We need an underhung double girder overhead crane for machine-rebuilding shops: a 7.5 ton (15,000 lb) main hoist plus a 1 ton (2,000 lb) auxiliary one. These people rent old halls with no room for columns, so everything hangs from the roof steel. While the big hook holds a machine, a second man works with the small hook, so it has to move on its own: 2.5 m along the bridge and 1.3 m across it. Each man needs his own controls with a stop button. Figure on 20 a year, to order. The first customer is waiting, so no slow tooling. Aim for $75,000 build cost, track included.

The hall has two lines of hanging points 5,563 mm apart, 10 m above the floor. On each line they sit at 0, 1,410, 1,835, 6,365 and 8,800 mm, good for 90 kN each. Walls stand 350 mm outside one line and 600 mm outside the other, with 10.2 m between the end walls. Keep crane and track under 5.5 t. Raised, the main hook's lowest point may be 2.7 m below the hanging points at most. Lift is 6 m on the main hook, and 7 m on the small one, which must reach the floor. The bridge travels 4 m; the main hook 2.5 m along it, with the small hoist parked. The main hook lifts its full load at 5 m/min or better, with a creep speed under 2.5; travel stays under 25 m/min. Supply is 460 V three-phase, 15.5 kW installed. Indoors, dry.

If a wheel or axle breaks, the load may not drop more than 20 mm, and it mustn't run away if the electric brake fails. We proof test at 125%. We have a general fabrication and machine shop with gear cutting, and the usual foundries, forges, moulders, heat treaters, electronics assemblers and crane-parts dealers.

The designer's answer:

**What the hall and the two hooks ask for**

Payloads of 6,804 and 907 kg on a crane of about 3,550 kg make 11,261 kg, or 110 kN. With the main hook at the far end of its travel, about 90 kN of that hangs on one runway. The bridge is 4,343 mm long over its buffers. With 4 m of travel and the stops it needs about 8.6 m of track. A 9,144 mm runway gives 4,546 mm of travel, covers the end hangers and fits between the end walls. The girders are 6,401 mm long and overhang the runways by 305 and 533 mm, to suit the two walls.

**Two hooks on one pair of girders**

Fixing the small hoist to the main carrier is cheapest, but then it can't leave the main hook. It gets a single-beam bridge of its own on the same girders, with a trolley along that beam. Goosenecks rise beside the girders, so the beam's top passes 20 mm under their rails. The price is shared track: each carriage gets its full 2,783 mm only when the other stands at its stop.

**Getting the hook up**

A hoist slung under the carrier's frame would put its drum axis at least 915 + 290 = 1,205 mm below the runway. The hook would then stop about 3.0 m below the roof steel, which fails. So the hoist stands inside the frame, between the girders, with its drum axis 600 mm below the runway. The raised hook ends 1,397 mm below the runway, or 2.42 m below the hanging points.

**A track that hangs and wears**

The lower flange of an ordinary beam would be the wearing surface, in soft structural steel. I weld the track instead from laser-cut plate: a C45 tread 82.55 x 12 mm, preheated for welding, under an S355 stem, web and flange. The girders are 457 mm deep. With both carriages taken as one point load of 50 kN at mid-span, 50,000 x 5,563 / 4 over a section modulus of 852,000 mm³ gives about 82 MPa. Local bending of the tread under the wheels comes on top.

Each runway hangs on five M30 rods with ball washers at both ends, so they swing and are only pulled. I estimate 81 kN on the worst rod: 81,000 / 561 = 144 MPa in grade 8.8.

**One wheel head for every motion**

Separate wheel sets for the bridge, carrier, small bridge and trolley would mean four sets of patterns and spares. One two-wheel head serves all four, 30 heads in all. Its ductile iron yoke halves close round a load bar's king pin. On the bridge and main carrier, heads work in pairs on load bars pinned at the middle, so they share their load. Each runway carries eight heads: 90 / 16 = 5.6 kN a wheel. Four heads would double that on a tread that stands 35 mm out from its stem. The worst wheel is on the carrier, where the hook hangs 275 mm off centre: about 6.7 kN.

Lugs reach over the rail flanges, 10 to 11 mm above the running face. If a wheel breaks at one corner of the carrier, the lug on that side lands and the main hook sinks about 5 mm. The trolley has a single lug, with its hook 64 mm to one side. It also tips, and I estimate that its hook sinks about 16 mm.

**Travel drives in a narrow gap**

A travel motor outboard of its gear case would end 155 + 247 = 402 mm from the rail's centre, through the near wall. The gear case therefore replaces one yoke half, and the motor lies back under the rail. Three spur stages and a cross shaft turn both wheels at 32.9:1, which gives 21 m/min from 1,750 rpm.

Two 0.75 kW motors could pull 2 x 4.1 x 32.9 x 0.9 / 0.0635 = 3.8 kN. At a friction of 0.2, the bridge's two driven heads grip 2.6 kN. Rolling at 1% of the weight plus a 4 s ramp needs about 2.1 kN loaded. The carrier needs 1.5 kN of its 3.8. With 0.75 kW motors on the small bridge too, up to 15.65 kW would be installed, over the limit. It has two of 0.37 kW in the same frame, good for 2 x 2.0 x 32.9 x 0.9 / 0.0635 = 1.9 kN. Its driven heads grip 1.5 kN, and it needs 0.3. The trolley has a bought 0.25 kW gearmotor, good for 0.85 kN.

**Lifting, creeping and holding**

Four falls of 11 mm rope carry about 17 kN each. Two of them wind on a drum of 280 mm pitch diameter, grooved left and right hand so that the hook rises plumb. The drum needs 2 x 16.7 x 0.14 = 4.7 kN m. A 9 kW motor gives 49 N m; through 125:1 at 94% that is 5.8 kN m. The next size, 11 kW, would break the 15.5 kW limit: 14.9 + 2 = 16.9 kW. Two windings, 1,740 and 580 rpm, give 6.1 and 2.0 m/min without an inverter.

A second electric brake could fail with the first, from the same fault. I use a mechanical load brake: the load screws the motor gear along a five-start thread against a lined ratchet, and a pawl holds the ratchet in lowering. The 9 degree thread frees itself when the motor drives down. A spring-set disc brake holds the motor shaft as well.

On the gear side, rope and tooth forces put about 26 kN on the drum's stub axle. At the side plate that is 26,000 x 96 / 43,700 = 57 MPa. The axle's flange is screwed to the plate, so the gear case carries none of it.

Ball bearings 24 mm wide would tilt in the drum by an estimated 2.85 mrad of the 2.9 allowed, and at proof load by 2.85 x 1.25 = 3.6. The drum therefore runs on sealed self-aligning roller bearings, 38 mm wide, in ends 50 mm thick. They lengthen the axle's arm from 89 to 96 mm, so the tilt at proof load grows to about 3.6 x (96 / 89)² = 4.2 mrad. They allow half a degree, or 8.7 mrad.

**Power for carriages that share a rail**

Looped cables for two carriages would stack up at the girder ends and take travel. Insulated conductor bars run beside the webs instead, with sprung collectors on the heads. Cables stay within each carriage. Extra bars carry the wired stop circuit. Each hoist has a pendant ending 0.8 m above the floor, hung on a strain wire.

**Making twenty a year**

Laser-cut plate and sawn sections need no tooling. The 54 yoke halves a crane, 1,080 a year, justify a sand-casting pattern but no die; all three versions are machined from one casting, with 1.5 to 3 degrees of draft. Gear cases are sand cast too, and each is dowelled to its own cover. Most gears and shafts are turned, hobbed, case-hardened and ground in 16MnCr5. The hoist's side plates are bored after welding, so that the drum's seats line up. The auxiliary hoist, motors, bearings, hooks and switchgear are bought.

**Order of assembly and service**

Weld the beams and frames, close the heads round their load bars, then pin the bars into the trucks and carrier. The drum goes into the hoist frame before its axles, and the gear case follows. The carriages roll on from the rail ends, and the stops are bolted on behind them. The model's order also rolls the whole 4,343 mm bridge onto the hung runways, but the hall leaves only 10,200 - 9,144 = 1,056 mm beyond their ends. That order must change: the trucks go onto the runways before these are hung, and the girders, with the carriages already on them, are then bolted up under the trucks. Holes in the truck channels let a socket reach the axle nuts. Peel-off shims reset the brake gap.

**Check against the brief**

- Rated loads and 125% proof load: to be tested, including the tread under the wheels. The rope's certificate must show about 85 kN for a fivefold margin.
- 90 kN a hanging point: 81 kN estimated at rated load, to be tested. The 125% proof load would bring the worst point to about 95 kN: missed there, unless the building's engineer clears it or the test keeps away from that position. So the main hook is proof-tested with the small hoist empty at its near stop, which takes about 7 kN off that point: 95 - 7 = 88 kN, to be watched on a load cell.
- Walls: met, with overhangs of 305 mm in 350 and 533 mm in 600, and 9,144 mm of track in 10.2 m.
- Mass under 5.5 t: about 4.85 t estimated; the first one is to be weighed.
- Hook height: met, 2.42 m of the 2.7 m allowed. Lifts: met, 6.63 m on the main hook (6 m asked), and about 7.2 m down to the floor on the small one (7 m asked).
- Travel: met for the bridge, 4.55 m against 4 m, for the main hook with the small hoist parked at its stop, 2.78 m against 2.5 m, and for the small hoist across the bridge, 1.48 m against 1.3 m. Along the bridge the small hoist has 2.78 m only while the main carrier stands at its far stop. With the main carrier in mid-travel 1.39 m is left, so the 2.5 m is missed there. The walls allow no longer girders. A question to the buyer: will 2.5 m do with the main carrier within 283 mm of its far stop, or should the small hoist get rails of its own below the main carrier, at more weight and cost? Even there the main hook's ropes bar its way, so the 2.5 m would still be missed with the main carrier at its near stop. The lift would lose 0.43 m to the carrier's frame and 0.25 m to the rails and their gap: 7.2 - 0.43 - 0.25 = 6.5 m, short of the 7 m.
- Speeds: met at rated motor speed, 6.1 (at least 5), 2.0 (under 2.5) and 21 m/min (under 25).
- Supply: met. The motors' plates total 9 + 4 x 0.75 + 2 x 0.37 + 0.25 + 1.5 = 14.49 kW. The hoist brake and the three boxes' controls add 0.2 to 0.4 kW, which makes 14.9 kW at most, within the 15.5 kW.
- Separate controls with stops: met, by two pendants, each with its own latching stop button.
- Drop under 20 mm: to be tested, with the lugs' strength; by geometry about 5 mm on the main hook and 16 mm on the small one. Holding without the electric brake: to be tested on the main hoist; for the bought small hoist, its supplier must confirm it.
- Cost: $75,000 isn't shown. Quotes for the bought parts and castings, plus plate and shop hours, have to be added up before release. The common head, plate-built track, two-winding motor and bought small hoist serve it.
- Quick start: served by patterns and plate work, with no dies.

Weak spots: the runways have no sway braces, so the installer must stay them from the building. That need is missed: braces along and across must come with the crane. The drives alone can push with 2.6 kN along the runways and 3.8 + 1.5 = 5.3 kN across them. The buffers' blows, the braces' sizes and their anchor points in the roof have to be worked out with the building's engineer. The braces are still missing from the model below, and it can't be released without them. The travel gear covers' screws bear on unfaced cast skin, where they can lose preload: the covers need spot-faced seats, which aren't in the model yet.

design.py (build123d, millimetres) builds the pieces and their assembly, and ends with product, the parts list, where each made piece names the folder of its shop programs. Its other words: bodies: what moves as one, the first standing still; joins: how the copies of a body hold; joints: a tree, each at 0 in the pose drawn; stops: copies that meet at the end of a range; couples: gears, screws, belts and cables; followers: pushed along until they touch; springs: their two ends; cables: drawn only; order: each copy with the way it comes from, and how far; show: about six seconds of the product at work; stands: false if it is held, hung or bolted down; mounted: what a wall, door or bench holds; carries: the load of its use; yearly: how many are made in a year; spec: the ratings, loads, sizes and flows of such a product; drives: what moves each axis; tools: tool points with their payload; tolerances: datums, sizes and fits that matter, by piece. Part 1 of 5:

FILE: design.py
"""Underhung double girder bridge crane, 7.5 ton, with a 1 ton auxiliary hoist on a bridge of its own."""

import math
from functools import cache

from build123d import *


# ---------------------------------------------------------------- Layout
CARRIER_DROP, PENDANT_DROP, PENDANT_L = 915, 6833, 430
RUNWAY_Z = CARRIER_DROP + PENDANT_DROP + PENDANT_L  # underside of the runways; the pendants end at z = 0
SPAN, GAUGE = 5563, 2413
RUNWAY_LENGTH, RUNWAY_DEPTH, RUNWAY_FLANGE = 9144, 381, 254  # one 30 ft length of the runway
GIRDER_LENGTH, GIRDER_DEPTH, GIRDER_FLANGE, NEAR_OVERHANG = 6401, 457, 241, 305
GIRDER_DROP = 483  # runway underside to girder underside
GIRDER_TOP = GIRDER_DEPTH - GIRDER_DROP
GIRDER_Y = (GIRDER_LENGTH - SPAN) / 2 - NEAR_OVERHANG  # middle of the girders
AUX_LENGTH, AUX_DEPTH, AUX_FLANGE, AUX_GAP = 2700, 229, 127, 20
AUX_DROP = GIRDER_DROP + AUX_GAP + AUX_DEPTH
CARRIER_Y, AUX_Y, TROLLEY_X = 700, -2050, -711
MAIN_LIFT, MAIN_RAISED, MAIN_PAID_OUT = 6629, 1397, 580
AUX_LIFT, AUX_PAID_OUT = 7798, 18

# ---------------------------------------------------------------- Patented track
RAIL_W, RAIL_T = 82.55, 12
STEM_T, STEM_TOP, WEB_T, FLANGE_T = 12, 77, 8, 12
ARCH_R, ARCH_SLOT, ARCH_STEM, ARCH_HOLE = 100, 12, 45, (160, 50)
RUNWAY_ARCHES = (-3720, 846, 10, 285)  # first, pitch, count, crown above the rail
GIRDER_ARCHES = (-2910, 495, 13, 330)
CONDUCTOR_Y, CONDUCTOR_Z, CONDUCTOR_W, CONDUCTOR_H, CONDUCTOR_SLOT = (95, 137, 179), 168, 34, 34, 18
HANGER_BOLT_Z, HANGER_FOOT = 170, 12
RUNWAY_CLAMPS = (-4300, -2680, -1010, 660, 2350, 4300)
GIRDER_CLAMPS = (-3060, -1680, -190, 1300, 2780)
AUX_CLAMPS, AUX_CONDUCTOR = (-880, 0, 880), 2040
HANGER_X = (-4400, -2990, -2565, 1965, 4400)
SPLICE_X, SPLICE_PLATE, SPLICE_Z = -2760, (210, 46, 4), (50, 104)
CLIP_L, CLIP_W, CLIP_H, CLIP_FOOT, CLIP_TOWER, CLIP_WINDOW = 200, 120, 124, 20, 112, (78, 94)
CLIP_BOLTS = [(x, y) for x in (-75, 75) for y in (-40, 40)]
ROD_D, ROD_PITCH, ROD_L, ROD_TAIL, JAM_NUT = 30, 3.5, 660, 41, 15
BALL_R, BALL_WASHER, SOCKET_THROAT = 41, (31, 56, 11.2), 44  # DIN 6319 C for M30; the throat lets the rod swing 6 degrees every way
HANGER_PLATE, HANGER_PLATE_Z = (200, 180, 25), 1000
ROOF_BOLTS = [(x, y) for x in (-70, 70) for y in (-60, 60)]  # M20, into the building's steel, from which the installer also stays the runways against sway
STOP_L, STOP_W, STOP_T, STOP_DEPTH, STOP_TONGUE, STOP_FACE = 130, 82, 14, 100, 20, 2.5
STOP_BOLTS = [(x, y) for x in (55, 105) for y in (-24, 24)]
AUX_STOP_X = 1130

# ---------------------------------------------------------------- Wheel head: x along the rail, y up from its underside, z across
TREAD_D, WHEEL_OD, WHEEL_IN, WHEEL_FLANGE, WHEEL_OUT = 127, 158, 14, 42.5, 60
AXLE_Y, AXLE_D = RAIL_T + TREAD_D / 2, 25
WHEEL_BEARING, WHEEL_SEAT = (AXLE_D, 52, 20.6), 24  # 3205
YOKE_NOSE = WHEEL_SEAT + WHEEL_BEARING[2]
YOKE_PAD, YOKE_BACK, YOKE_WEB, YOKE_RIBS, YOKE_FACE = 64, 66, 80, 92, 96
AXLE_THREAD = (YOKE_FACE - 4, YOKE_FACE + 27)
WAIST_BOLTS, FOOT_BOLTS = [(-53, -22), (53, -22)], [(-24, -120), (24, -120)]
FOOT_W, FOOT_TOP, FOOT_BOTTOM, FOOT_SEAT, SEAT_REACH = 84, -99, -138, -103, 28
KING_D, KING_PLAY, YOKE_THREAD, POST_THREAD = 20, 0.4, 44, 28
YOKE_DOWEL, DOWEL_DEPTH = (12.5, 16, 18), 10  # hollow dowels round the waist bolts keep a head's halves in line
DRAFT = 1.5
POST_X, POST_D, POST_TOP, POST_BAR_T = 84, 20, 95, 10
COLLECTOR_REACH = 110

# ---------------------------------------------------------------- Travel drive: gears as (module, teeth, shift, backlash)
WHEEL_TEETH, CROSS_TEETH = (4, 38, -0.3, 0.3), (4, 12, 0.3, 0.3)
DRIVE_GEAR, DRIVE_PINION = (2, 48, 0, 0.12), (2, 22, 0, 0.12)
CROSS_Y = AXLE_Y - WHEEL_TEETH[0] * (WHEEL_TEETH[1] + CROSS_TEETH[1]) / 2
DRIVE_CENTRES = DRIVE_GEAR[0] * (DRIVE_GEAR[1] + DRIVE_PINION[1]) / 2
SECOND_Y, FIRST_Y, MOTOR_Y = (CROSS_Y - k * DRIVE_CENTRES for k in (1, 2, 3))
LAY_SHAFTS = [(0, FIRST_Y), (0, SECOND_Y)]
GEAR_PLANES, GEAR_W, GEAR_BORE = (90, 107, 124), 14, 18
CASE_R, CASE_BULB, CASE_WALL, CASE_FLOOR, CASE_PAD, CASE_RIM = 62, 80, 9, 86, 88, 146
COVER_T, COVER_BOSS = 9, 18
COVER_SCREWS = [(s * x, y) for x, y in ((53, CROSS_Y - 35), (53, SECOND_Y - 35), (60, MOTOR_Y - 36)) for s in (-1, 1)] + [(0, MOTOR_Y - 70)]
COVER_DOWELS = [(-65, MOTOR_Y + 28), (65, MOTOR_Y + 28)]
OIL_PLUGS = [(-25, MOTOR_Y + 20), (0, MOTOR_Y - 48)]
CROSS_NEEDLE, LAY_NEEDLE = (20, 26, 16), (14, 20, 12)
CROSS_WAY, CROSS_SEAT, CROSS_SEAL_T = 22, YOKE_PAD + 2, 4  # seal and needle bearing are pressed against a shoulder
B5_FLANGE, B5_SPIGOT, B5_PCD, B5_T, B5_SHAFT = 160, 110, 130, 10, 14  # IEC 60072 flange FF130
B5_RECESS, PINION_WAY = 4, 54
PRESS, TURNED_PRESS, BEARING_FIT, SLIP = 0.04, 0.08, 0.015, 0.02

# ---------------------------------------------------------------- Load bars and trucks
TUBE_W, TUBE_H, TUBE_WALL, TUBE_R, TUBE_Z = 80, 40, 5, 8, -75
HEAD_PITCH, TUBE_NOSE, TUBE_L = 457, 116.5, 290
BUFFER_T, BUFFER_TAIL, BUFFER_PIN = 30, 40, 20  # a buffer makes up the end of each tube that meets a stop
BAR_NOSE = HEAD_PITCH / 2 + TUBE_NOSE
BAR_PLATE_L, BAR_PLATE_H, BAR_PLATE_T = 292, 110, 10
SLEEVE_D, PIN_HOLE, PIN_D, SPLIT_D = 50, 35, 34.7, 6.3
PIN_HEAD, PIN_HEAD_T, PIN_FLAT, KEEPER = 45, 8, 18, (50, 16)
PIN_WASHER, PIN_SHIM = (35, 52, 6), (35, 45, 2)  # the shim is picked to suit the fork as welded
TRUCK_PIN, TRUCK_L, TRUCK_CHANNEL, TRUCK_BACK = 620, 950, (150, 60, 8), 155
TRUCK_BOLTS = (45, 188)
TRUCK_T, TRUCK_BOTTOM, LEG_IN, CHEEK_IN, CHEEK_TIP = 10, -207, 90, 140, 668
TRUCK_TIE, AXLE_ACCESS = (100, 50, 6), 42
BRACE, BRACE_L, BRACE_Y, BRACE_BOLTS = (80, 80, 8), 2640, (-2380, 1100), (-70, 70)
DIAGONAL_Y, DIAGONAL_L = (-1990, 900), 3860

# ---------------------------------------------------------------- Main carrier
CARRIER_PIN, CARRIER_W, CARRIER_CHANNEL = 680, 2580, (280, 90, 10)
CARRIER_TOP = CARRIER_CHANNEL[0] - CARRIER_DROP
CARRIER_BACK = CARRIER_PIN - CARRIER_CHANNEL[1] / 2
LUG_IN, LUG_T, LUG_R = 56, 15, 55
SAFETY_W, SAFETY_T, SAFETY_R, SAFETY_H, SAFETY_LEG, SAFETY_TOP, SAFETY_RIB = 100, 12, 26, 460, 82, -448, (60, 20)

# ---------------------------------------------------------------- Main hoist: z along the drum toward the gear case, y up
DRUM_Z, DRUM_HALF, DRUM_OD, DRUM_ID, DRUM_PITCH_D = -600, 322, 277, 240, 280
ROPE_D, GROOVE_PITCH, GROOVE_DEPTH, GROOVE_R, GROOVE_START = 11, 12, 4, 6, 60
RELIEF_D, RELIEF_Z = DRUM_OD - 2 * GROOVE_DEPTH - 1, GROOVE_START - 2 * GROOVE_PITCH
DRUM_FLANGE = (256, 324, 10)  # stands 1.5 rope diameters above the rope
TUBE_HALF = DRUM_HALF - DRUM_FLANGE[2]
DRUM_END_D, DRUM_END_T, DRUM_BEARING, DRUM_SEAT, DRUM_PCD, DRUM_FLOAT = 242, 50, (70, 125, 38), 280, 180, 0.5
CLAMP_Z, CLAMP_SCREWS, ROPE_CLAMP, CLAMP_REBATE, ROPE_Z = 291, (-14, 14), (60, 36, 16), 5, 84
CLAMP_ANGLES = (90, 60, 30)  # three clamps hold each end of the rope
GUARD_R, GUARD_T, GUARD_RING, GUARD_Z = 203, 3, (300, 4), 328.5
DRUM_GEAR, DRUM_PINION = (5, 52, -0.3, 0.3), (5, 12, 0.3, 0.3)
MIDDLE_GEAR, MIDDLE_PINION = (3, 71, -0.3, 0.25), (3, 13, 0.3, 0.25)
MOTOR_GEAR, MOTOR_PINION = (2.5, 74, -0.3, 0.15), (2.5, 14, 0.3, 0.15)
SPLINE, SPLINE_L, COUPLING_D, COUPLING_Z, SHAFT_FLOAT = (1.5, 14, 0, 0.1), 30, 40, 371, 0.5
FRAME_IN, FRAME_T, FRAME_FACING, FRAME_R, FRAME_FOOT_T, FOOT_SHIM_T = 395, 20, 1, 290, 12, 4
FRAME_OUT = FRAME_IN + FRAME_T - FRAME_FACING  # faced and bored after welding
FRAME_END, FRAME_LOW, FRAME_HIGH = CARRIER_BACK - FOOT_SHIM_T - FRAME_FOOT_T, -280, -50
FOOT_L, FOOT_H, LEDGE = 990, 250, 20
FRAME_BOLTS = [(z, y) for z in (-460, 460) for y in (-230, -100)]
SHROUD_R, SHROUD_T, SHROUD_ARC, SHROUD_HOOP, HOOP_Z = 275, 3, 200, (5, 25), 200
AXLE_HOLE, AXLE_FLANGE, AXLE_FLANGE_T, BOLT_ACCESS = 80, 140, 12, 42
AXLE_SCREW_PCD, AXLE_SCREW_D, AXLE_SCREW_HOLE = 110, 10, 11  # eight countersunk screws hold each drum axle to its side plate
AXLE_RECESS = AXLE_FLANGE_T + 0.5  # gear case and motor bracket seat on the plates, clear of the axles' flanges
COUNTERSINK = 2.24  # head of an ISO 10642 screw, in diameters
HOUSING_WALL, HOUSING_FLOOR, HOUSING_BOSS, HOUSING_RIM = 14, 433, 452, 620
HOUSING_BOLT_R, LID_BOLT_R, LID_T, LID_BOSS, BRAKE_SEAT = 235, 272, 14, 654, 660
DRUM_GEAR_Z, MIDDLE_Z, BRAKE_FLANGE_Z, MOTOR_GEAR_Z = (332, 392), (456, 496), (524, 540), (566, 602)
LINING_T, LINING_OD, LINING_ID, RIVET_PCD = 5, 118, 72, 95
RATCHET_Z, RATCHET_T, RATCHET_R, RATCHET_ROOT, RATCHET_TEETH = 545, 16, 70, 60, 12
PAWL_PIVOT, PAWL_TAIL, PAWL_PIN_D, PAWL_CAP, PAWL_BACK, PAWL_SWING = 124, 72, 20, (-28.5, 45.5), ((-68, 52), (-28, 2)), 7.5
BRAKE_PIN_R, BRAKE_PIN_D, BRAKE_OD, BRAKE_PLATE_T, BRAKE_DISC_T, BRAKE_HUB = 66, 16, 160, 6, 8, 40
ARMATURE_T, AIR_GAP, MAGNET_T, COIL = 10, 0.6, 40, (60, 104, 28)
MAGNET_HUB, SHIM_T, HUB_L, HUB_KEY = 20, 2, 20, 16
ARMATURE_Z = BRAKE_SEAT + 2 * (BRAKE_PLATE_T + BRAKE_DISC_T)
MAGNET_Z = ARMATURE_Z + ARMATURE_T + AIR_GAP
BRAKE_SPRING, CAP_SPRING = (3, 18, 30.6), (1, 7.5, 8)  # wire, outside, fitted length
CAN_D, CAN_T, CAN_H, CAN_R, CAN_PCD = 190, 1.5, 104, 20, 36
FF265_FLANGE, FF265_SPIGOT, FF265_PCD, BRACKET_T = 300, 230, 265, 25  # IEC 60072 flange FF265
SHEAVE_PITCH_D, SHEAVE_W, SHEAVE_GAUGE, SHEAVE_BEARING = 270, 40, 146, (50, 80, 40)
EQUALIZER_X, EQUALIZER_Y, EQUALIZER_W, EQUALIZER_PLATE = -(DRUM_PITCH_D / 2 + SHEAVE_PITCH_D), -20, 36, (150, 15)
EQUALIZER_GRIP = EQUALIZER_W / 2 + 2 + EQUALIZER_PLATE[1]
BLOCK_R, BLOCK_IN, BLOCK_T, BAND_T, HOOK_DROP = 165, 108, 10, 12, 444
CROSSHEAD_D, CROSSHEAD_FLAT, HOOK_SHANK, HOOK_THRUST = 110, 40, 40, (40, 68, 19)
BLOCK_OUT, TRUNNION_HOLE, STRAP_HOLE = BLOCK_IN + 2 * BLOCK_T, 36.4, 26  # the cheek sits on the trunnion, and the nut bears on the strap
TRUNNION_END = BLOCK_IN + BLOCK_T - 1
TRUNNION_THREAD = (TRUNNION_END + 5, BLOCK_OUT + 34)

# ---------------------------------------------------------------- Auxiliary bridge, trolley and hoist
AUX_WHEELBASE, AUX_TUBE_L, NECK_IN, NECK_T, NECK_TOP, NECK_LOW = 1080, 380, 113, 12, 155, -110
AUX_NOSE, NECK_CROSS = AUX_WHEELBASE / 2 + TUBE_NOSE, (300, 400)
SADDLE_L, SADDLE_W, SADDLE_BOLTS = 280, 200, (75, 38)
TROLLEY_BASE, TROLLEY_TUBE_L, TROLLEY_BOLTS, TROLLEY_BOLT_Z = 558, 790, (-44, 44), -158
AUX_HOIST_AT, AUX_ROPE_X, AUX_DRUM_D, AUX_SHEAVE_D, AUX_BLOCK_Z = (35, -338), -64, 200, 130, -870
CABINET, CABINET_AT, CABINET_SCREWS = (1066, 160, 410), (-31, -210, -381), (-400, 400)
LIMIT_WEIGHT_Z = -745
CATCH_TIP, CATCH_THROAT, CATCH_BACK, CATCH_Z = 14, 52, 88, (RAIL_T + 10, 70)  # drop lugs round the running flange

# ---------------------------------------------------------------- Control boxes: width, height, depth
BOX, SMALL_BOX, BOX_T, DOOR_LIP = (516, 358, 180), (436, 306, 130), 2, 24
DOOR_PLAY, DOOR_GAP, GASKET, CORNER_GAP = 2.5, 2, (12, 3), 0.1  # the latch squeezes the gasket to the gap
HINGE_X, FITTING_SCREWS, FITTING_Z = (-90, 90), (-14, 14), -46  # from the box's rim
NAMEPLATE, NAMEPLATE_Y, DATA_PLATE, RATING_PLATE = (270, 140, 1), 70, (135, 48, 0.8), (70, 36, 0.8)
NAMEPLATE_RIVETS = [(a * (NAMEPLATE[0] / 2 - 8), b * (NAMEPLATE[1] / 2 - 8)) for a in (-1, 1) for b in (-1, 1)]
BOX_SCREW_X, BOX_SCREW_Y, RAIL_Y, DIN_L, WELD_STUD_L = 190, (0, 125), (-70, 62), (380, 250), 10
BRACKET_W, BRACKET_T8, BRACKET_R, BRACKET_FOOT, BRACKET_HOLES, LOW_BRACKET_HOLES = 60, 8, 12, 200, (110, 235), (40, 165)
BRIDGE_BOX_Y, BRIDGE_SWITCH_Y, HOIST_BOX_X, AUX_BOX_X, AUX_BOX_BACK, AUX_SWITCH_X = -1405, -2170, -566, 38, 170, 568
GLANDS = {  # side, height
    BOX: {"supply": (1, 33), "motor A": (1, -33), "motor B": (-1, 80), "bars B": (-1, 33), "bars A": (-1, -14)},
    SMALL_BOX: {"fast": (1, 119), "slow": (1, 85)} | {name: (-1, 119 - 34 * k) for k, name in enumerate(("lower limit", "motor A", "brake", "upper limit", "motor B", "bars A", "bars B", "pendant"))},
}
DISCONNECT, AUX_DISCONNECT, DISCONNECT_X, DISCONNECT_FOOT, DISCONNECT_HOLE = (260, 340, 150), (255, 272, 130), (-95, 95), 45, 30
BOARD, BOARD_HOLES, STANDOFF = (130, 70, 2), (120, 60), 12
BOARD_PLUGS = {"supply": (-45, -28), "relays": (10, 28), "aerial": (53, -24)}
GLAND_HOLE, GLAND_H, CORD_X, CORD_TAB, GRIP_REACH = 20.5, 26, -520, (110, 80, 4), 30
EYE_BOLT, STRAIN_X, PENDANT_EYE = (20, 36, 13), -32, (20, 42)  # DIN 580 M8: eye inside and outside, thread; a steel wire beside the cord carries each pendant

LOW = (Align.CENTER, Align.CENTER, Align.MIN)
HIGH = (Align.CENTER, Align.CENTER, Align.MAX)


# ================================================================ Sketches
def polar(radius, angle, centre=(0, 0)):
    return centre[0] + radius * math.cos(math.radians(angle)), centre[1] + radius * math.sin(math.radians(angle))


def bolt_circle(diameter, count, start=0):
    return [polar(diameter / 2, start + 360 * k / count) for k in range(count)]


def both_sides(corners):
    """The corners of a right half, followed by their mirror images."""
    return [*corners, *((-c[0], *c[1:]) for c in reversed(corners) if c[0])]


def outline(corners, plane=Plane.XY):
    """A face through corners (x, y), or (x, y, radius) where one is rounded."""
    area = sum(a[0] * b[1] - a[1] * b[0] for a, b in zip(corners, corners[1:] + corners[:1]))
    with BuildSketch(plane) as sketch:
        Polygon(*(c[:2] for c in (corners if area > 0 else corners[::-1])), align=None)
        for x, y, radius in (c for c in corners if len(c) == 3):
            fillet(sketch.vertices().sort_by_distance((x, y, 0))[0], radius)
    return sketch.sketch


def discs(points, diameter, z=0):
    with BuildSketch(level(z)) as sketch:
        with Locations(*points):
            Circle(diameter / 2)
    return sketch.sketch


def level(z):
    return Plane.XY.offset(z)


def turned(start, outside, inside=(), edge=0.8):
    """The half section of a turned piece. From z = start, each step is (diameter, up to z); outer edges are chamfered."""
    def chain(steps):
        starts = [start, *(z for _, z in steps)]
        return [Vector(d / 2, z) for (d, end), begin in zip(steps, starts) for z in (begin, end)]

    points, corners = chain(outside) + chain(inside or [(0, outside[-1][1])])[::-1], []
    for before, point, after in zip(points[-1:] + points, points, points[1:] + points[:1]):
        size = min(edge, (point - before).length / 3, (after - point).length / 3)
        if point.X and size > 0.25 and (point - before).cross(after - point).Z > 0:
            corners += [point + (other - point).normalized() * size for other in (before, after)]
        else:
            corners.append(point)
    return outline([(c.X, c.Y) for c in corners], Plane.XZ)


def pitch_radius(gear):
    return gear[0] * gear[1] / 2


def teeth(gear, z=0):
    """An involute gear of 20 degrees pressure angle, with a tooth on +x."""
    module, count, shift, backlash = gear
    pressure, pitch = math.radians(20), pitch_radius(gear)
    base, tip, root = pitch * math.cos(pressure), pitch + module * (1 + shift), pitch - module * (1.25 - shift)
    foot = root + 0.42 * module  # where the hob's tip radius begins

    def half(radius):
        roll = math.acos(min(base / radius, 1))
        thickness = module * (math.pi / 2 + 2 * shift * math.tan(pressure)) - backlash
        return math.degrees(thickness / (2 * pitch) + math.tan(pressure) - pressure - math.tan(roll) + roll)

    radii = [foot + (tip - foot) * k / 6 for k in range(7)]
    space, unit = 360 / count, math.degrees(module / root)
    corner = [(foot, half(foot)), (root + 0.115 * module, half(foot) + 0.125 * unit), (root, half(foot) + 0.36 * unit)]
    gap = [polar(r, a) for r, a in corner] + [polar(r, space - a) for r, a in reversed(corner)]
    with BuildLine() as tooth:
        Spline([polar(r, -half(r)) for r in radii])
        Line(polar(tip, -half(tip)), polar(tip, half(tip)))
        Spline([polar(r, half(r)) for r in reversed(radii)])
        ThreePointArc(*gap[:3])
        Line(*gap[2:4])
        ThreePointArc(*gap[3:])
    return Face(Wire([edge.rotate(Axis.Z, k * space) for k in range(count) for edge in tooth.edges()])).moved(Location((0, 0, z)))


def meshed(gear, centre, turn, other, other_centre):
    """The angle at which another gear meshes with one that stands turned by so many degrees."""
    toward = math.degrees(math.atan2(other_centre[1] - centre[1], other_centre[0] - centre[0]))
    return toward + 180 + (180 + (toward - turn) * gear[1]) / other[1]


KEYS = {14: (5, 5, 3), 18: (6, 6, 3.5), 22: (6, 6, 3.5), 36: (10, 8, 5), 48: (14, 9, 5.5)}  # DIN 6885 by shaft: width, height, depth in the shaft


def keyway(bore, z, tight=0):
    """A hub's bore, with its keyway on +x."""
    width, height, depth = KEYS[bore]
    with BuildSketch(level(z)) as sketch:
        Circle((bore - tight) / 2)
        Rectangle(bore / 2 - depth + height + 0.3, width, align=(Align.MIN, Align.CENTER))
    return sketch.sketch


def keyseat(shaft, z, length):
    """The floor of a shaft's key seat, which faces +x."""
    width, _, depth = KEYS[shaft]
    with BuildSketch(Plane.YZ.offset(shaft / 2 - depth)) as sketch:
        with Locations((0, z)):
            SlotOverall(length, width, rotation=90)
    return sketch.sketch


def channel(width, height, wall):
    return outline(both_sides([(width / 2, 0), (width / 2, height), (width / 2 - wall, height), (width / 2 - wall, wall)]))


def hollow_section(width, height, wall, radius):
    with BuildSketch() as sketch:
        RectangleRounded(width, height, radius)
        RectangleRounded(width - 2 * wall, height - 2 * wall, radius - wall, mode=Mode.SUBTRACT)
    return sketch.sketch


def roots(part, z):
    """The edges along which a casting's bosses rise from its face at this level."""
    return [edge for face in part.faces().filter_by(Plane.XY) if abs(face.center().Z - z) < 0.01 for wire in face.inner_wires() for edge in wire.edges()]


def drill(points, z, diameter, depth, way=-1, point=0.18):
    """Drilled holes with their points, from the level z along -z or +z, as solids to be cut away."""
    with BuildPart() as hole:
        revolve(outline([(0, 0), (diameter / 2, 0), (diameter / 2, way * depth), (0, way * (depth + diameter * point))], Plane.XZ), Axis.Z)
    return [hole.part.moved(Location((x, y, z))) for x, y in points]


def lead_in(points, z, diameter, way=-1, size=1):
    """Chamfers at the mouths of bores that run from the level z along -z or +z, as solids to be cut away."""
    with BuildPart() as mouth:
        revolve(outline([(0, 0), (diameter / 2 + size, 0), (diameter / 2, way * size), (0, way * size)], Plane.XZ), Axis.Z)
    return [mouth.part.moved(Location((x, y, z))) for x, y in points]


# ================================================================ Track: runways, girders and auxiliary beam
def stop_holes(reach):
    return [(s * (reach + x), y) for x, y in STOP_BOLTS for s in (-1, 1)]


def strip(length, width, thickness, holes=()):
    """A flat plate with holes (points, diameter)."""
    with BuildPart() as part:
        with BuildSketch():
            Rectangle(length, width)
            for points, diameter in holes:
                with Locations(*points):
                    Circle(diameter / 2, mode=Mode.SUBTRACT)
        extrude(amount=thickness)
    return part.part


def web(start, end, depth, clamps, arches=(0, 0, 0, 0)):
    """A length of a beam's web, y up from the rail's underside, with the arch-and-T slots of patented track."""
    first, pitch, count, crown = arches
    with BuildPart() as part:
        with BuildSketch():
            with Locations((start, STEM_TOP)):
                Rectangle(end - start, depth - FLANGE_T - STEM_TOP, align=(Align.MIN, Align.MIN))
            with Locations(*((x, HANGER_BOLT_Z) for x in clamps)):
                Circle(11 / 2, mode=Mode.SUBTRACT)
            for k in range(count):
                with Locations((first + k * pitch, crown - ARCH_R)):
                    for angle in (24, 77, 130):
                        SlotArc(Edge.make_circle(ARCH_R, start_angle=angle, end_angle=angle + 26), ARCH_SLOT, mode=Mode.SUBTRACT)
                    with Locations((0, ARCH_R - ARCH_STEM / 2)):
                        SlotCenterToCenter(ARCH_STEM, ARCH_SLOT, rotation=90, mode=Mode.SUBTRACT)
                    if first + k * pitch + ARCH_HOLE[0] < end - ARCH_STEM:
                        with Locations(ARCH_HOLE):
                            Circle(14 / 2, mode=Mode.SUBTRACT)
        extrude(amount=WEB_T)
    return part.part


def make_runway_tread():
    return strip(RUNWAY_LENGTH, RAIL_W, RAIL_T, [(stop_holes(RUNWAY_LENGTH / 2 - STOP_L), 11)])


def make_runway_stem():
    return strip(RUNWAY_LENGTH, STEM_TOP - RAIL_T, STEM_T)


def make_runway_web():
    return web(SPLICE_X, RUNWAY_LENGTH / 2, RUNWAY_DEPTH, RUNWAY_CLAMPS, RUNWAY_ARCHES)


def make_runway_end_web():  # the splice is a butt weld, and the rail runs through it
    return web(-RUNWAY_LENGTH / 2, SPLICE_X, RUNWAY_DEPTH, RUNWAY_CLAMPS, RUNWAY_ARCHES)


def runway_flange(start, end):
    with BuildPart() as part:
        with BuildSketch():
            with Locations((start, 0)):
                Rectangle(end - start, RUNWAY_FLANGE, align=(Align.MIN, Align.CENTER))
            with Locations(*((hanger + x, y) for hanger in HANGER_X for x, y in CLIP_BOLTS)):
                Circle(18 / 2, mode=Mode.SUBTRACT)
        extrude(amount=FLANGE_T)
    return part.part


def make_runway_flange():
    return runway_flange(SPLICE_X, RUNWAY_LENGTH / 2)


def make_runway_end_flange():
    return runway_flange(-RUNWAY_LENGTH / 2, SPLICE_X)


def make_splice_plate():
    """Welded across the splice through its slots."""
    with BuildPart() as part:
        with BuildSketch():
            RectangleRounded(*SPLICE_PLATE[:2], 4)
            with GridLocations(SPLICE_PLATE[0] / 2, 0, 2, 1):
                SlotOverall(70, 18, mode=Mode.SUBTRACT)
        extrude(amount=SPLICE_PLATE[2])
    return part.part


def make_girder_tread():
    return strip(GIRDER_LENGTH, RAIL_W, RAIL_T, [(stop_holes(GIRDER_LENGTH / 2 - STOP_L), 11)])


def make_girder_stem():
    return strip(GIRDER_LENGTH, STEM_TOP - RAIL_T, STEM_T)


def make_girder_web():
    return web(-GIRDER_LENGTH / 2, GIRDER_LENGTH / 2, GIRDER_DEPTH, GIRDER_CLAMPS, GIRDER_ARCHES)


def make_girder_flange():
    trucks = [(end * SPAN / 2 + a * TRUCK_BOLTS[1] - GIRDER_Y, b * TRUCK_BOLTS[0]) for end in (-1, 1) for a in (-1, 1) for b in (-1, 1)]
    braces = [(y + BRACE[0] * 0.55 - GIRDER_Y, x) for y in BRACE_Y for x in BRACE_BOLTS]
    return strip(GIRDER_LENGTH, GIRDER_FLANGE, FLANGE_T, [(trucks + braces, 18)])


def make_aux_tread():
    return strip(AUX_LENGTH, RAIL_W, RAIL_T, [(stop_holes(AUX_STOP_X), 11)])


def make_aux_stem():
    return strip(AUX_LENGTH, STEM_TOP - RAIL_T, STEM_T)


def make_aux_web():
    return web(-AUX_LENGTH / 2, AUX_LENGTH / 2, AUX_DEPTH, AUX_CLAMPS)


def make_aux_flange():
    holes = [(end * GAUGE / 2 + a * SADDLE_BOLTS[0], b * SADDLE_BOLTS[1]) for end in (-1, 1) for a in (-1, 1) for b in (-1, 1)]
    return strip(AUX_LENGTH, AUX_FLANGE, FLANGE_T, [(holes, 13.5)])


def end_stop_casting():
    with BuildPart() as part:
        with BuildSketch():
            RectangleRounded(STOP_L, STOP_W, 6, align=(Align.MIN, Align.CENTER))
        extrude(amount=-STOP_T, taper=DRAFT)
        for z, x0, x1, width in ((-STOP_T, 1, STOP_TONGUE + 2, STOP_W - 2), (TUBE_Z + TUBE_H / 2, STOP_FACE, STOP_TONGUE, STOP_W - 10), (-STOP_DEPTH, 4, STOP_TONGUE - 2, 42)):
            with BuildSketch(level(z)):
                with Locations(((x0 + x1) / 2, 0)):
                    RectangleRounded(x1 - x0, width, 4)
        loft(ruled=True)
        for z, length, width in ((-STOP_T, STOP_L - 20, 14), (8 - STOP_DEPTH, 20, 9)):
            with BuildSketch(level(z)):
                with Locations((10, 0)):
                    RectangleRounded(length, width, 3, align=(Align.MIN, Align.CENTER))
        loft()
    return part.part


def make_end_stop():
    """Bolted under a rail's end; a load bar's buffer meets its tongue."""
    with BuildPart() as part:
        add(end_stop_casting())
        with Locations(*STOP_BOLTS):
            Hole(11 / 2, STOP_T + 1)
    return part.part


def ball_rise(diameter):
    """How far from the ball's centre its section has this diameter."""
    return math.sqrt(BALL_R**2 - diameter**2 / 4)


SOCKET_CENTRE = ball_rise(BALL_WASHER[1])  # before the socket's mouth
WASHER_BACK = SOCKET_CENTRE - ball_rise(BALL_WASHER[0]) + BALL_WASHER[2]  # where the nut bears, before the socket's mouth


def ball_face(diameter):
    """The edge of a socket's section, from its mouth at z = 0 inward to this diameter."""
    mouth = BALL_WASHER[1]
    return Edge.make_three_point_arc(*((d / 2, 0, ball_rise(d) - SOCKET_CENTRE) for d in (mouth, (mouth + diameter) / 2, diameter)))


def socket(depth):
    """A ball seat with its throat, along +z, as a solid to be cut away."""
    with BuildPart() as part:
        with BuildLine() as section:
            seat = add(ball_face(SOCKET_THROAT)).edge()
            Polyline(seat @ 1, (SOCKET_THROAT / 2, 0, depth), (0, 0, depth), (0, 0, 0), seat @ 0)
        revolve(Face(section.wire()), Axis.Z)
    return part.part


def make_ball_washer():
    """Lies in a socket whose mouth is z = 0."""
    bore, outside, _ = BALL_WASHER
    with BuildPart() as part:
        with BuildLine() as section:
            ball = add(ball_face(bore)).edge()
            Polyline(ball @ 1, (bore / 2, 0, -WASHER_BACK), (outside / 2, 0, -WASHER_BACK), ball @ 0)
        revolve(Face(section.wire()), Axis.Z)
    return part.part


def clip_window():
    """The room for the rod's nuts. It is cored, and reaches beyond the clip as the core's prints."""
    width, height = CLIP_WINDOW
    with BuildPart() as part:
        for z, across, length in ((0, width, CLIP_W + 80), (height, width - 6, CLIP_W + 70)):
            with BuildSketch(level(z)):
                Rectangle(across, length)
        loft()
        fillet(part.edges().group_by(Axis.Z)[-1].filter_by(Axis.Y), 6)
    return part.part


def hanger_clip_casting():
    with BuildPart() as part:
        for length, across, top in ((CLIP_L, CLIP_W, CLIP_FOOT), (CLIP_TOWER, CLIP_W - 10, CLIP_H)):
            with BuildSketch():
                RectangleRounded(length, across, 12)
            extrude(amount=top, taper=2)
        for z, length, across in ((CLIP_FOOT, CLIP_L - 10, 20), (CLIP_WINDOW[1], CLIP_TOWER, 14)):  # ribs
            with BuildSketch(level(z)):
                RectangleRounded(length, across, 4)
        loft()
        fillet(roots(part, CLIP_FOOT), 3)
        add(clip_window(), mode=Mode.SUBTRACT)
    return part.part


def make_hanger_clip():
    """Bolted on the runway's flange. It hangs on a ball washer, so that the rod is only pulled."""
    with BuildPart() as part:
        add(hanger_clip_casting())
        with Locations((0, 0, CLIP_WINDOW[1])):
            add(socket(CLIP_H), mode=Mode.SUBTRACT)
        with Locations(*CLIP_BOLTS):
            Hole(18 / 2, CLIP_FOOT + 1)
    return part.part


def make_hanger_plate():
    """Fixed to the building's steel; the rod's upper ball washer lies in its top."""
    with BuildPart() as part:
        add(strip(*HANGER_PLATE, [(ROOF_BOLTS, 22)]))
        with Locations(Location((0, 0, HANGER_PLATE[2]), (180, 0, 0))):
            add(socket(HANGER_PLATE[2]), mode=Mode.SUBTRACT)
    return part.part


def conductor_bar(length):
    """An insulated conductor bar along x, open below."""
    with BuildPart() as part:
        half, slot = CONDUCTOR_W / 2, CONDUCTOR_SLOT
        extrude(outline(both_sides([(0, slot), (6, slot), (6, 0), (half, 0, 4), (half, CONDUCTOR_H, 4)]), Plane.YZ), length / 2, both=True)
    return part.part


def conductor_clamp(count):
    """Holds conductor bars off a web; its back is y = 0, and z = 0 is the rail's underside."""
    top, half, bars = CONDUCTOR_Z + CONDUCTOR_H, CONDUCTOR_W / 2, [y - WEB_T / 2 for y in CONDUCTOR_Y[:count]]
    inner, outer = bars[0], bars[-1]
    with BuildPart() as part:
        corners = [(0, HANGER_BOLT_Z - 13), (HANGER_FOOT, HANGER_BOLT_Z - 13), (HANGER_FOOT, top + 6), (inner - half - 12, top + 6), (inner - half - 5, top - 16),
                   (outer + half + 5, top - 16), (outer + half + 5, top + 14, 5), (0, top + 14)]
        extrude(outline(corners, Plane.YZ), 20, both=True)
        with BuildSketch(Plane.YZ):
            with Locations(*((y, top - CONDUCTOR_H / 2) for y in bars)):
                Rectangle(CONDUCTOR_W, CONDUCTOR_H)
        extrude(amount=20, both=True, mode=Mode.SUBTRACT)
        with Locations(Plane.XZ.shift_origin((0, 0, HANGER_BOLT_Z))):
            Hole(11 / 2, HANGER_FOOT + 1)
    return part.part


def collector(count, offset=0):
    """A sprung collector: its clamp grips a post on the z axis, and its shoes run in the bars, offset to one side."""
    gap = (CONDUCTOR_Y[1] - CONDUCTOR_Y[0]) / 2
    with BuildPart() as part:
        with Locations((4, offset / 2, POST_TOP - 40)):
            Box(40, 32 + abs(offset), 36, align=LOW)
        with Locations((24, offset + gap * (count - 2), POST_TOP - 40)):
            Box(16, 2 * gap * (count - 1) + 12, 95, align=LOW)
        for y in (offset + gap * (2 * k - 1) for k in range(count)):
            with BuildSketch(Plane.XZ.offset(-y)):
                for z in (POST_TOP - 5, POST_TOP + 45):
                    SlotCenterPoint(((24 + COLLECTOR_REACH) / 2, z - 4), (24, z), 12)
            extrude(amount=4, both=True)
            with Locations((COLLECTOR_REACH, y, 62)):
                Cylinder(13, CONDUCTOR_Z - 70, align=LOW)
                Cylinder(16, 14, align=LOW)
            with Locations((COLLECTOR_REACH, y, CONDUCTOR_Z - 22)):
                Box(56, 28, 16, align=LOW)
                Box(50, 8, 22 + CONDUCTOR_SLOT, align=LOW)
        Cylinder(POST_D / 2, POST_TOP + 5, align=LOW, mode=Mode.SUBTRACT)
    return part.part


# ================================================================ Wheel head
def wheel(rim):
    """Tread, flange and bearing seat; rim is the flange's outline."""
    seat = WHEEL_BEARING[1] - BEARING_FIT
    with BuildPart() as part:
        extrude(rim, WHEEL_OUT - WHEEL_FLANGE)
        revolve(turned(WHEEL_IN, [(TREAD_D, WHEEL_FLANGE + 2)], edge=1.5), Axis.Z)
        bore = [(0, WHEEL_IN), (24, WHEEL_IN), (23, WHEEL_IN + 1), (23, WHEEL_SEAT), (seat / 2, WHEEL_SEAT), (seat / 2, WHEEL_OUT - 6), (seat / 2 + 1, WHEEL_OUT - 5),
                (62, WHEEL_OUT - 5), (64, WHEEL_OUT), (0, WHEEL_OUT)]
        revolve(outline(bore, Plane.XZ), Axis.Z, mode=Mode.SUBTRACT)
        extrude(discs([(0, 0)], 55, YOKE_NOSE), 2.15, mode=Mode.SUBTRACT)  # DIN 472 groove
    return part.part


def make_wheel():
    return wheel(discs([(0, 0)], WHEEL_OD, WHEEL_FLANGE))


def make_geared_wheel():
    return wheel(teeth(WHEEL_TEETH, WHEEL_FLANGE))


def make_axle():
    with BuildPart() as part:
        steps = [(32, WHEEL_SEAT), (AXLE_D - SLIP, AXLE_THREAD[0] - 4), (17.6, AXLE_THREAD[0]), (20, AXLE_THREAD[1])]
        revolve(turned(WHEEL_SEAT - 7, steps), Axis.Z)
        add(drill(bolt_circle(20, 2), WHEEL_SEAT - 7, 4, 4, way=1, point=0.3), mode=Mode.SUBTRACT)  # for a pin spanner
    return part.part


def yoke_arm(corners):
    """What the yoke halves and the gear case share: the ribbed arm with its axle boss, the waist bosses and the foot."""
    with BuildPart() as part:
        extrude(outline(both_sides(corners), level(YOKE_BACK)), YOKE_RIBS - YOKE_BACK, taper=DRAFT)
        for side in (-1, 1):
            pocket = [(side * x, y, 2.5) for x, y in ((17, 60), (35, 66), (42, 14), (37, 12))]
            extrude(outline(pocket, level(YOKE_RIBS)), YOKE_WEB - YOKE_RIBS, taper=3, mode=Mode.SUBTRACT)
        extrude(outline([(0, 58, 3), (-25, 6, 3), (25, 6, 3)], level(YOKE_RIBS)), YOKE_WEB - YOKE_RIBS, taper=3, mode=Mode.SUBTRACT)
        extrude(discs([(0, AXLE_Y)], 48, YOKE_WEB), YOKE_FACE - YOKE_WEB, taper=3)
        extrude(discs([(0, AXLE_Y)], 35, YOKE_BACK), YOKE_NOSE - YOKE_BACK, taper=DRAFT)
        extrude(discs([(0, CROSS_Y)], 40, YOKE_BACK), YOKE_PAD - YOKE_BACK, taper=3)
        extrude(discs(WAIST_BOLTS, 28, YOKE_BACK), -YOKE_BACK, taper=DRAFT)
        extrude(outline(both_sides([(FOOT_W / 2, FOOT_BOTTOM, 10), (FOOT_W / 2, FOOT_TOP, 6)]), level(YOKE_BACK)), -YOKE_BACK, taper=DRAFT)
    return part.part


def machined_arm(casting):
    """With the axle's bore, the dowels' seats, and the seat and half socket of the king pin."""
    with BuildPart() as part:
        add(casting)
        with Locations((0, FOOT_SEAT, 0)):
            Box(FOOT_W, 10, SEAT_REACH, align=(Align.CENTER, Align.MIN, Align.MIN), mode=Mode.SUBTRACT)
            Cylinder((KING_D + KING_PLAY) / 2, 100, rotation=(90, 0, 0), mode=Mode.SUBTRACT)
        with Locations((0, AXLE_Y, YOKE_FACE)):
            Hole(AXLE_D / 2, YOKE_FACE - YOKE_NOSE + 1)
        add(drill(WAIST_BOLTS, 0, YOKE_DOWEL[1], DOWEL_DEPTH, way=1), mode=Mode.SUBTRACT)
    return part.part


def cross_bore(mouth):
    """The cross shaft's way and its bearing's seat, as a solid to be cut away."""
    with BuildPart() as part:
        extrude(discs([(0, CROSS_Y)], CROSS_WAY, YOKE_PAD), mouth - YOKE_PAD)
        extrude(discs([(0, CROSS_Y)], CROSS_NEEDLE[1], CROSS_SEAT), mouth - CROSS_SEAT)
        add(lead_in([(0, CROSS_Y)], mouth, CROSS_NEEDLE[1]))
    return part.part


ARM = [(0, 118), (42, 118, 36), (52, 4, 12), (72, -8, 12), (72, -39, 14)]


@cache
def yoke_casting():
    with BuildPart() as part:
        add(yoke_arm([*ARM, (38, -42, 10), (34, -86, 20), (45, -98, 12), (45, FOOT_BOTTOM - 3, 14)]))
        wing = both_sides([(66, -20), (80, -5, 10), (112, -5, 4), (110, 12, 9)])
        extrude(outline(wing, level(YOKE_BACK)), YOKE_WEB - YOKE_BACK, taper=DRAFT)
        for side in (-1, 1):
            pocket = [(side * x, y, 4) for x, y in ((5, -54), (26, -54), (26, -101), (5, -101))]
            extrude(outline(pocket, level(YOKE_RIBS)), YOKE_WEB - YOKE_RIBS, taper=3, mode=Mode.SUBTRACT)
        extrude(discs([(0, CROSS_Y)], 46, YOKE_WEB), YOKE_FACE - YOKE_WEB, taper=3)
        extrude(discs(WAIST_BOLTS + FOOT_BOLTS, 27, YOKE_WEB), YOKE_FACE - YOKE_WEB, taper=3)
        fillet(roots(part, YOKE_BACK), 2)
    return part.part


def make_yoke_half():
    with BuildPart() as part:
        add(machined_arm(yoke_casting()))
        with Locations(*WAIST_BOLTS, *FOOT_BOLTS):
            Hole(13.5 / 2, YOKE_FACE + 1)
        add(cross_bore(YOKE_FACE), mode=Mode.SUBTRACT)
    return part.part


def make_tapped_yoke_half():
    with BuildPart() as part:
        add(machined_arm(yoke_casting()))
        add(drill(WAIST_BOLTS + FOOT_BOLTS, 0, 12, YOKE_THREAD, way=1), mode=Mode.SUBTRACT)
        add(drill(WAIST_BOLTS, YOKE_FACE, 12, POST_THREAD), mode=Mode.SUBTRACT)
    return part.part


def make_gearmotor_yoke_half():
    with BuildPart() as part:
        add(make_tapped_yoke_half())
        add(cross_bore(YOKE_FACE), mode=Mode.SUBTRACT)
    return part.part


def make_king_pin():
    """Welded under a load bar's tube, whose underside is z = 0."""
    collar = FOOT_SEAT - TUBE_Z + TUBE_H / 2
    with BuildPart() as part:
        revolve(turned(collar - 33, [(KING_D, collar), (50, 0), (KING_D, TUBE_WALL)]), Axis.Z)
    return part.part


def post_bar(hole):
    """Carries the collector posts across a head."""
    with BuildPart() as part:
        with BuildSketch():
            RectangleRounded(2 * POST_X + 32, 36, 6)
            with Locations(*((x, 0) for x, _ in WAIST_BOLTS)):
                Circle(hole / 2, mode=Mode.SUBTRACT)
        extrude(amount=POST_BAR_T)
    return part.part


def make_post_bar():
    return post_bar(13.5)


def make_cover_bar():
    with BuildPart() as part:
        add(post_bar(7))
        with Locations((0, SECOND_Y - COVER_SCREWS[0][1])):
            Hole(52 / 2, POST_BAR_T + 1)
    return part.part


def make_collector_post():
    return rod(POST_D, POST_TOP - WAIST_BOLTS[0][1] + 14)


def make_cover_post():
    return rod(POST_D, POST_TOP - COVER_SCREWS[0][1] + 14.5)


# ================================================================ Travel drive
B5_BOLTS = [(x, y + MOTOR_Y) for x, y in bolt_circle(B5_PCD, 4, 45)]


def case_outline(inset, z):
    with BuildSketch(level(z)) as sketch:
        with Locations((0, (CROSS_Y + MOTOR_Y) / 2)):
            SlotCenterToCenter(CROSS_Y - MOTOR_Y, 2 * (CASE_R - inset), rotation=90)
        with Locations((0, MOTOR_Y)):
            Circle(CASE_BULB - inset)
    return sketch.sketch

def gear_case_casting():
    with BuildPart() as part:
        add(yoke_arm([*ARM, (40, -42)]))
        extrude(case_outline(0, YOKE_BACK), CASE_RIM - YOKE_BACK, taper=1)
        extrude(case_outline(CASE_WALL - 1, CASE_RIM), CASE_FLOOR - CASE_RIM, taper=1, mode=Mode.SUBTRACT)
        extrude(discs(COVER_SCREWS + COVER_DOWELS, 16.5, CASE_FLOOR), CASE_RIM - CASE_FLOOR, taper=1)
        extrude(discs([*LAY_SHAFTS, (0, CROSS_Y)], 34, CASE_FLOOR), CASE_PAD - CASE_FLOOR, taper=3)
        extrude(discs([(0, MOTOR_Y)], B5_FLANGE - 2, YOKE_BACK), YOKE_PAD - YOKE_BACK, taper=3)
    return part.part


def make_gear_case():
    """Takes the place of one yoke half on a driven head."""
    with BuildPart() as part:
        add(machined_arm(gear_case_casting()))
        extrude(discs([(0, MOTOR_Y)], B5_SPIGOT, YOKE_PAD), B5_RECESS, mode=Mode.SUBTRACT)
        extrude(discs([(0, MOTOR_Y)], PINION_WAY, YOKE_PAD), CASE_PAD - YOKE_PAD, mode=Mode.SUBTRACT)
        add(cross_bore(CASE_PAD), mode=Mode.SUBTRACT)
        extrude(discs(LAY_SHAFTS, LAY_NEEDLE[1], CASE_PAD), -LAY_NEEDLE[2] - 1, mode=Mode.SUBTRACT)
        add(lead_in(LAY_SHAFTS, CASE_PAD, LAY_NEEDLE[1]), mode=Mode.SUBTRACT)
        add(drill(WAIST_BOLTS + FOOT_BOLTS, 0, 12, YOKE_THREAD, way=1), mode=Mode.SUBTRACT)
        add(drill(B5_BOLTS, YOKE_PAD, 8, 17, way=1), mode=Mode.SUBTRACT)
        add(drill(COVER_SCREWS, CASE_RIM, 6, 22), mode=Mode.SUBTRACT)
        add(drill(COVER_DOWELS, CASE_RIM, 6, 12), mode=Mode.SUBTRACT)
    return part.part


def gear_cover_casting():
    with BuildPart() as part:
        extrude(case_outline(1, 0), COVER_T, taper=3)
        extrude(discs(LAY_SHAFTS, 46, COVER_T), COVER_BOSS - COVER_T, taper=10)
        extrude(discs(OIL_PLUGS, 24, COVER_T), 3, taper=10)
        fillet(roots(part, COVER_T), 3)
    return part.part


def make_gear_cover():
    with BuildPart() as part:
        add(gear_cover_casting())
        extrude(discs(LAY_SHAFTS, LAY_NEEDLE[1]), LAY_NEEDLE[2] + 1, mode=Mode.SUBTRACT)
        add(lead_in(LAY_SHAFTS, 0, LAY_NEEDLE[1], way=1), mode=Mode.SUBTRACT)
        for points, diameter in ((COVER_SCREWS, 6.6), (COVER_DOWELS, 6), (OIL_PLUGS, 10)):
            with Locations(*points):
                Hole(diameter / 2, COVER_BOSS)
    return part.part


def make_cross_shaft():
    """Passes under the rail and turns both wheels of a driven head."""
    seat, journal, shoulder = GEAR_PLANES[2], CROSS_NEEDLE[0], YOKE_PAD - 0.4
    with BuildPart() as part:
        steps = [(journal, -shoulder), (30, -WHEEL_FLANGE - 1), (25, WHEEL_FLANGE + 1), (30, shoulder), (journal, seat), (GEAR_BORE + PRESS, seat + GEAR_W + 4)]
        revolve(turned(-YOKE_PAD - CROSS_NEEDLE[2] - 2, steps), Axis.Z)
        for z in (WHEEL_FLANGE + 1, -WHEEL_OUT - 1):
            extrude(teeth(CROSS_TEETH, z), WHEEL_OUT - WHEEL_FLANGE)
        extrude(keyseat(GEAR_BORE, seat + GEAR_W / 2 + 1, GEAR_W), 6, mode=Mode.SUBTRACT)
    return part.part


def lay_shaft(stage):
    """A gear sits in one plane, and the shaft's own pinion lies in the next."""
    seat, pinion, journal = GEAR_PLANES[stage], GEAR_PLANES[stage + 1] - 1, LAY_NEEDLE[0]
    with BuildPart() as part:
        steps = [(journal, CASE_PAD + 0.3), (GEAR_BORE + PRESS, seat + GEAR_W), (26, CASE_RIM - 0.3), (journal, CASE_RIM + LAY_NEEDLE[2])]
        revolve(turned(CASE_PAD - LAY_NEEDLE[2], steps, edge=0.5), Axis.Z)
        extrude(teeth(DRIVE_PINION, pinion), GEAR_W + 2)
        extrude(keyseat(GEAR_BORE, seat + GEAR_W / 2 - 0.5, GEAR_W - 2), 6, mode=Mode.SUBTRACT)
    return part.part


def make_first_shaft():
    return lay_shaft(0)


def make_second_shaft():
    return lay_shaft(1)


def keyed_gear(gear, width, bore):
    with BuildPart() as part:
        extrude(teeth(gear), width)
        extrude(keyway(bore, 0), width, mode=Mode.SUBTRACT)
        for z, way in ((0, 1), (width, -1)):  # lead-in
            revolve(outline([(0, z), (bore / 2 + 0.6, z), (bore / 2, z + way * 0.6), (0, z + way * 0.6)], Plane.XZ), Axis.Z, mode=Mode.SUBTRACT)
    return part.part


def make_drive_gear():
    return keyed_gear(DRIVE_GEAR, GEAR_W, GEAR_BORE)


def make_drive_pinion():
    start, end = YOKE_PAD, GEAR_PLANES[0] + GEAR_W + 1
    with BuildPart() as part:
        revolve(turned(start, [(32, end - 2)]), Axis.Z)
        extrude(teeth(DRIVE_PINION, GEAR_PLANES[0] - 1), GEAR_W + 2)
        extrude(keyway(B5_SHAFT, start, PRESS / 2), end - start, mode=Mode.SUBTRACT)
    return part.part


def finned_motor(body_d, start, length, fins):
    """A motor's ribbed frame, end shield and fan cowl, running from z = start along -z."""
    end = start - length
    with BuildPart() as part:
        revolve(turned(end, [(body_d + 2, end + length * 0.26), (body_d * 0.86, start - length * 0.12), (body_d * 0.96, start)], edge=body_d / 16), Axis.Z)
        with BuildSketch(level(start - length * 0.12)):
            with PolarLocations(body_d * 0.45, fins):
                Rectangle(body_d * 0.1, body_d / 36)
        extrude(amount=-length * 0.62)
        with BuildSketch(level(end)):
            with PolarLocations(body_d * 0.28, 12):
                SlotOverall(body_d * 0.24, body_d * 0.06)
        extrude(amount=4, mode=Mode.SUBTRACT)
    return part.part


TRAVEL_TERMINALS, TROLLEY_TERMINALS = (123, 0, -120), (0, 100, 190)


def make_travel_motor():
    with BuildPart() as part:
        revolve(turned(-B5_T - 28, [(92, -B5_T), (B5_FLANGE, 0), (B5_SPIGOT - 0.04, 3.5)]), Axis.Z)
        add(finned_motor(146, -B5_T - 28, 209, 32))
        with BuildSketch(Plane.YZ.offset(TRAVEL_TERMINALS[0])):  # terminal box
            with Locations(TRAVEL_TERMINALS[1:]):
                RectangleRounded(80, 96, 8)
        extrude(amount=-68)
        with Locations(*bolt_circle(B5_PCD, 4, 45)):
            Hole(9 / 2, B5_T)
        revolve(turned(-196.3, [(17.2, -160), (68, -60), (17.2, -1), (60, 3.5)], edge=0), Axis.Z, mode=Mode.SUBTRACT)
    return part.part


def make_travel_motor_shaft():
    with BuildPart() as part:
        revolve(turned(-196, [(17, -159.7), (67, -60.3), (17, 0), (B5_SHAFT, 30)], edge=0.5), Axis.Z)
        extrude(keyseat(B5_SHAFT, 15, 22), KEYS[B5_SHAFT][1])
    return part.part


def make_trolley_gearmotor():
    ears = [(x, y - CROSS_Y) for x, y in WAIST_BOLTS]
    with BuildPart() as part:
        extrude(outline(both_sides([(24, -44, 20), (70, -18, 14), (70, 22, 14), (24, 44, 20)])), 10)
        revolve(turned(10, [(76, 56), (112, 110)], edge=4), Axis.Z)
        add(finned_motor(124, 0, 170, 28).moved(Location((0, 0, 110), (180, 0, 0))))
        with Locations(TROLLEY_TERMINALS):
            Box(70, 50, 80, align=(Align.CENTER, Align.MAX, Align.CENTER))
        with Locations(*ears):
            Hole(13.5 / 2, 10)
        extrude(discs([(0, 0)], 40.2), 56, mode=Mode.SUBTRACT)
    return part.part


def make_trolley_gearmotor_hub():
    seat = GEAR_PLANES[2] - YOKE_FACE
    with BuildPart() as part:
        revolve(turned(1, [(40, 55.8)], [(CROSS_NEEDLE[0] + 1, seat), (GEAR_BORE, 55.8)], edge=0), Axis.Z)
        extrude(keyway(GEAR_BORE, 1), 54.8, mode=Mode.SUBTRACT)
    return part.part


# ================================================================ Load bars, trucks and braces
def tube(length, king_pins, buffers=0):
    """A load bar's tube along x, from 0; the king pins' holes are in its underside. Buffers take the place of its first end, or of both."""
    start, end = BUFFER_T * (buffers > 0), length - BUFFER_T * (buffers > 1)
    with BuildPart() as part:
        extrude(Plane.YZ.offset(start) * hollow_section(TUBE_W, TUBE_H, TUBE_WALL, TUBE_R), end - start)
        for x in (start + BUFFER_PIN, end - BUFFER_PIN)[:buffers]:
            with Locations((x, 0)):
                Hole(6 / 2, TUBE_H)
        with Locations(*((x, 0, -TUBE_H / 2) for x in king_pins)):
            Hole((KING_D + 0.5) / 2, TUBE_WALL + 1)
    return part.part


def make_load_tube():
    return tube(TUBE_L, [TUBE_NOSE])


def make_buffer_tube():
    return tube(TUBE_L, [TUBE_NOSE], buffers=1)


def make_aux_tube():
    return tube(AUX_TUBE_L, [TUBE_NOSE], buffers=1)


def make_trolley_tube():
    return tube(TROLLEY_TUBE_L, [(TROLLEY_TUBE_L + s * TROLLEY_BASE) / 2 for s in (-1, 1)], buffers=2)


def make_buffer():
    """Its face is x = 0, and its tail is pinned in a tube."""
    with BuildPart() as part:
        with BuildSketch(Plane.YZ):
            RectangleRounded(TUBE_W, TUBE_H, TUBE_R)
        extrude(amount=BUFFER_T)
        with BuildSketch(Plane.YZ.offset(BUFFER_T)):
            RectangleRounded(TUBE_W - 2 * TUBE_WALL, TUBE_H - 2 * TUBE_WALL, TUBE_R - TUBE_WALL)
        extrude(amount=BUFFER_TAIL)
        with Locations((BUFFER_T + BUFFER_PIN, 0)):
            Hole(6 / 2, TUBE_H)
    return part.part


def bar_plate(corner):
    with BuildPart() as part:
        with BuildSketch():
            RectangleRounded(BAR_PLATE_L, BAR_PLATE_H, corner)
            Circle((SLEEVE_D + 0.1) / 2, mode=Mode.SUBTRACT)
        extrude(amount=BAR_PLATE_T)
    return part.part


def make_bar_plate():
    return bar_plate(3)


def make_carrier_bar_plate():
    return bar_plate(45)


def sleeve(half):
    with BuildPart() as part:
        Cylinder(SLEEVE_D / 2, 2 * half)
        Hole(PIN_HOLE / 2)
    return part.part


def make_truck_sleeve():
    return sleeve(CHEEK_IN - 1)


def make_carrier_sleeve():
    return sleeve(LUG_IN - 1)


def split_pin_z(half):
    return half + PIN_SHIM[2] + PIN_WASHER[2] + SPLIT_D / 2


def headed_pin(half):
    """Grips plates whose outer faces lie at z = -half and z = half."""
    with BuildPart() as part:
        revolve(turned(-half - PIN_HEAD_T, [(PIN_HEAD, -half), (PIN_D, half + 24)], edge=1.5), Axis.Z)
        with Locations((0, -PIN_FLAT, -half)):  # flat for the keeper
            Box(PIN_HEAD, 10, PIN_HEAD_T, align=(Align.CENTER, Align.MAX, Align.MAX), mode=Mode.SUBTRACT)
        with Locations(Plane.YZ.shift_origin((0, 0, split_pin_z(half)))):
            Hole(SPLIT_D / 2, PIN_D)
    return part.part


def make_pin_keeper():
    return strip(*KEEPER, PIN_HEAD_T)


def make_truck_pin():
    return headed_pin(CHEEK_IN + TRUCK_T)


def make_carrier_pin():
    return headed_pin(LUG_IN + LUG_T)


def make_truck_channel():
    """Along x; its back is z = 0 and its foot lies on -y."""
    depth, _, wall = TRUCK_CHANNEL
    with BuildPart() as part:
        extrude(Plane.YZ * channel(*TRUCK_CHANNEL), TRUCK_L / 2, both=True)
        with Locations(*((s * (TRUCK_PIN - HEAD_PITCH / 2), AXLE_Y - GIRDER_TOP - depth / 2, 0) for s in (-1, 1))):
            Hole(AXLE_ACCESS / 2, wall + 1)  # a socket reaches the axle nut through it
        with Locations(Plane.XZ.offset(depth / 2)):
            with Locations(*((s * TRUCK_BOLTS[0], TRUCK_BOLTS[1] - TRUCK_BACK) for s in (-1, 1))):
                Hole(18 / 2, wall + 1)
    return part.part


def make_truck_stiffener():
    depth, flange, wall = TRUCK_CHANNEL
    with BuildPart() as part:
        half = depth / 2 - wall
        extrude(outline([(0, -half + 8), (8, -half), (flange - wall - 4, -half), (flange - wall - 4, half), (8, half), (0, half - 8)]), TRUCK_T)
    return part.part
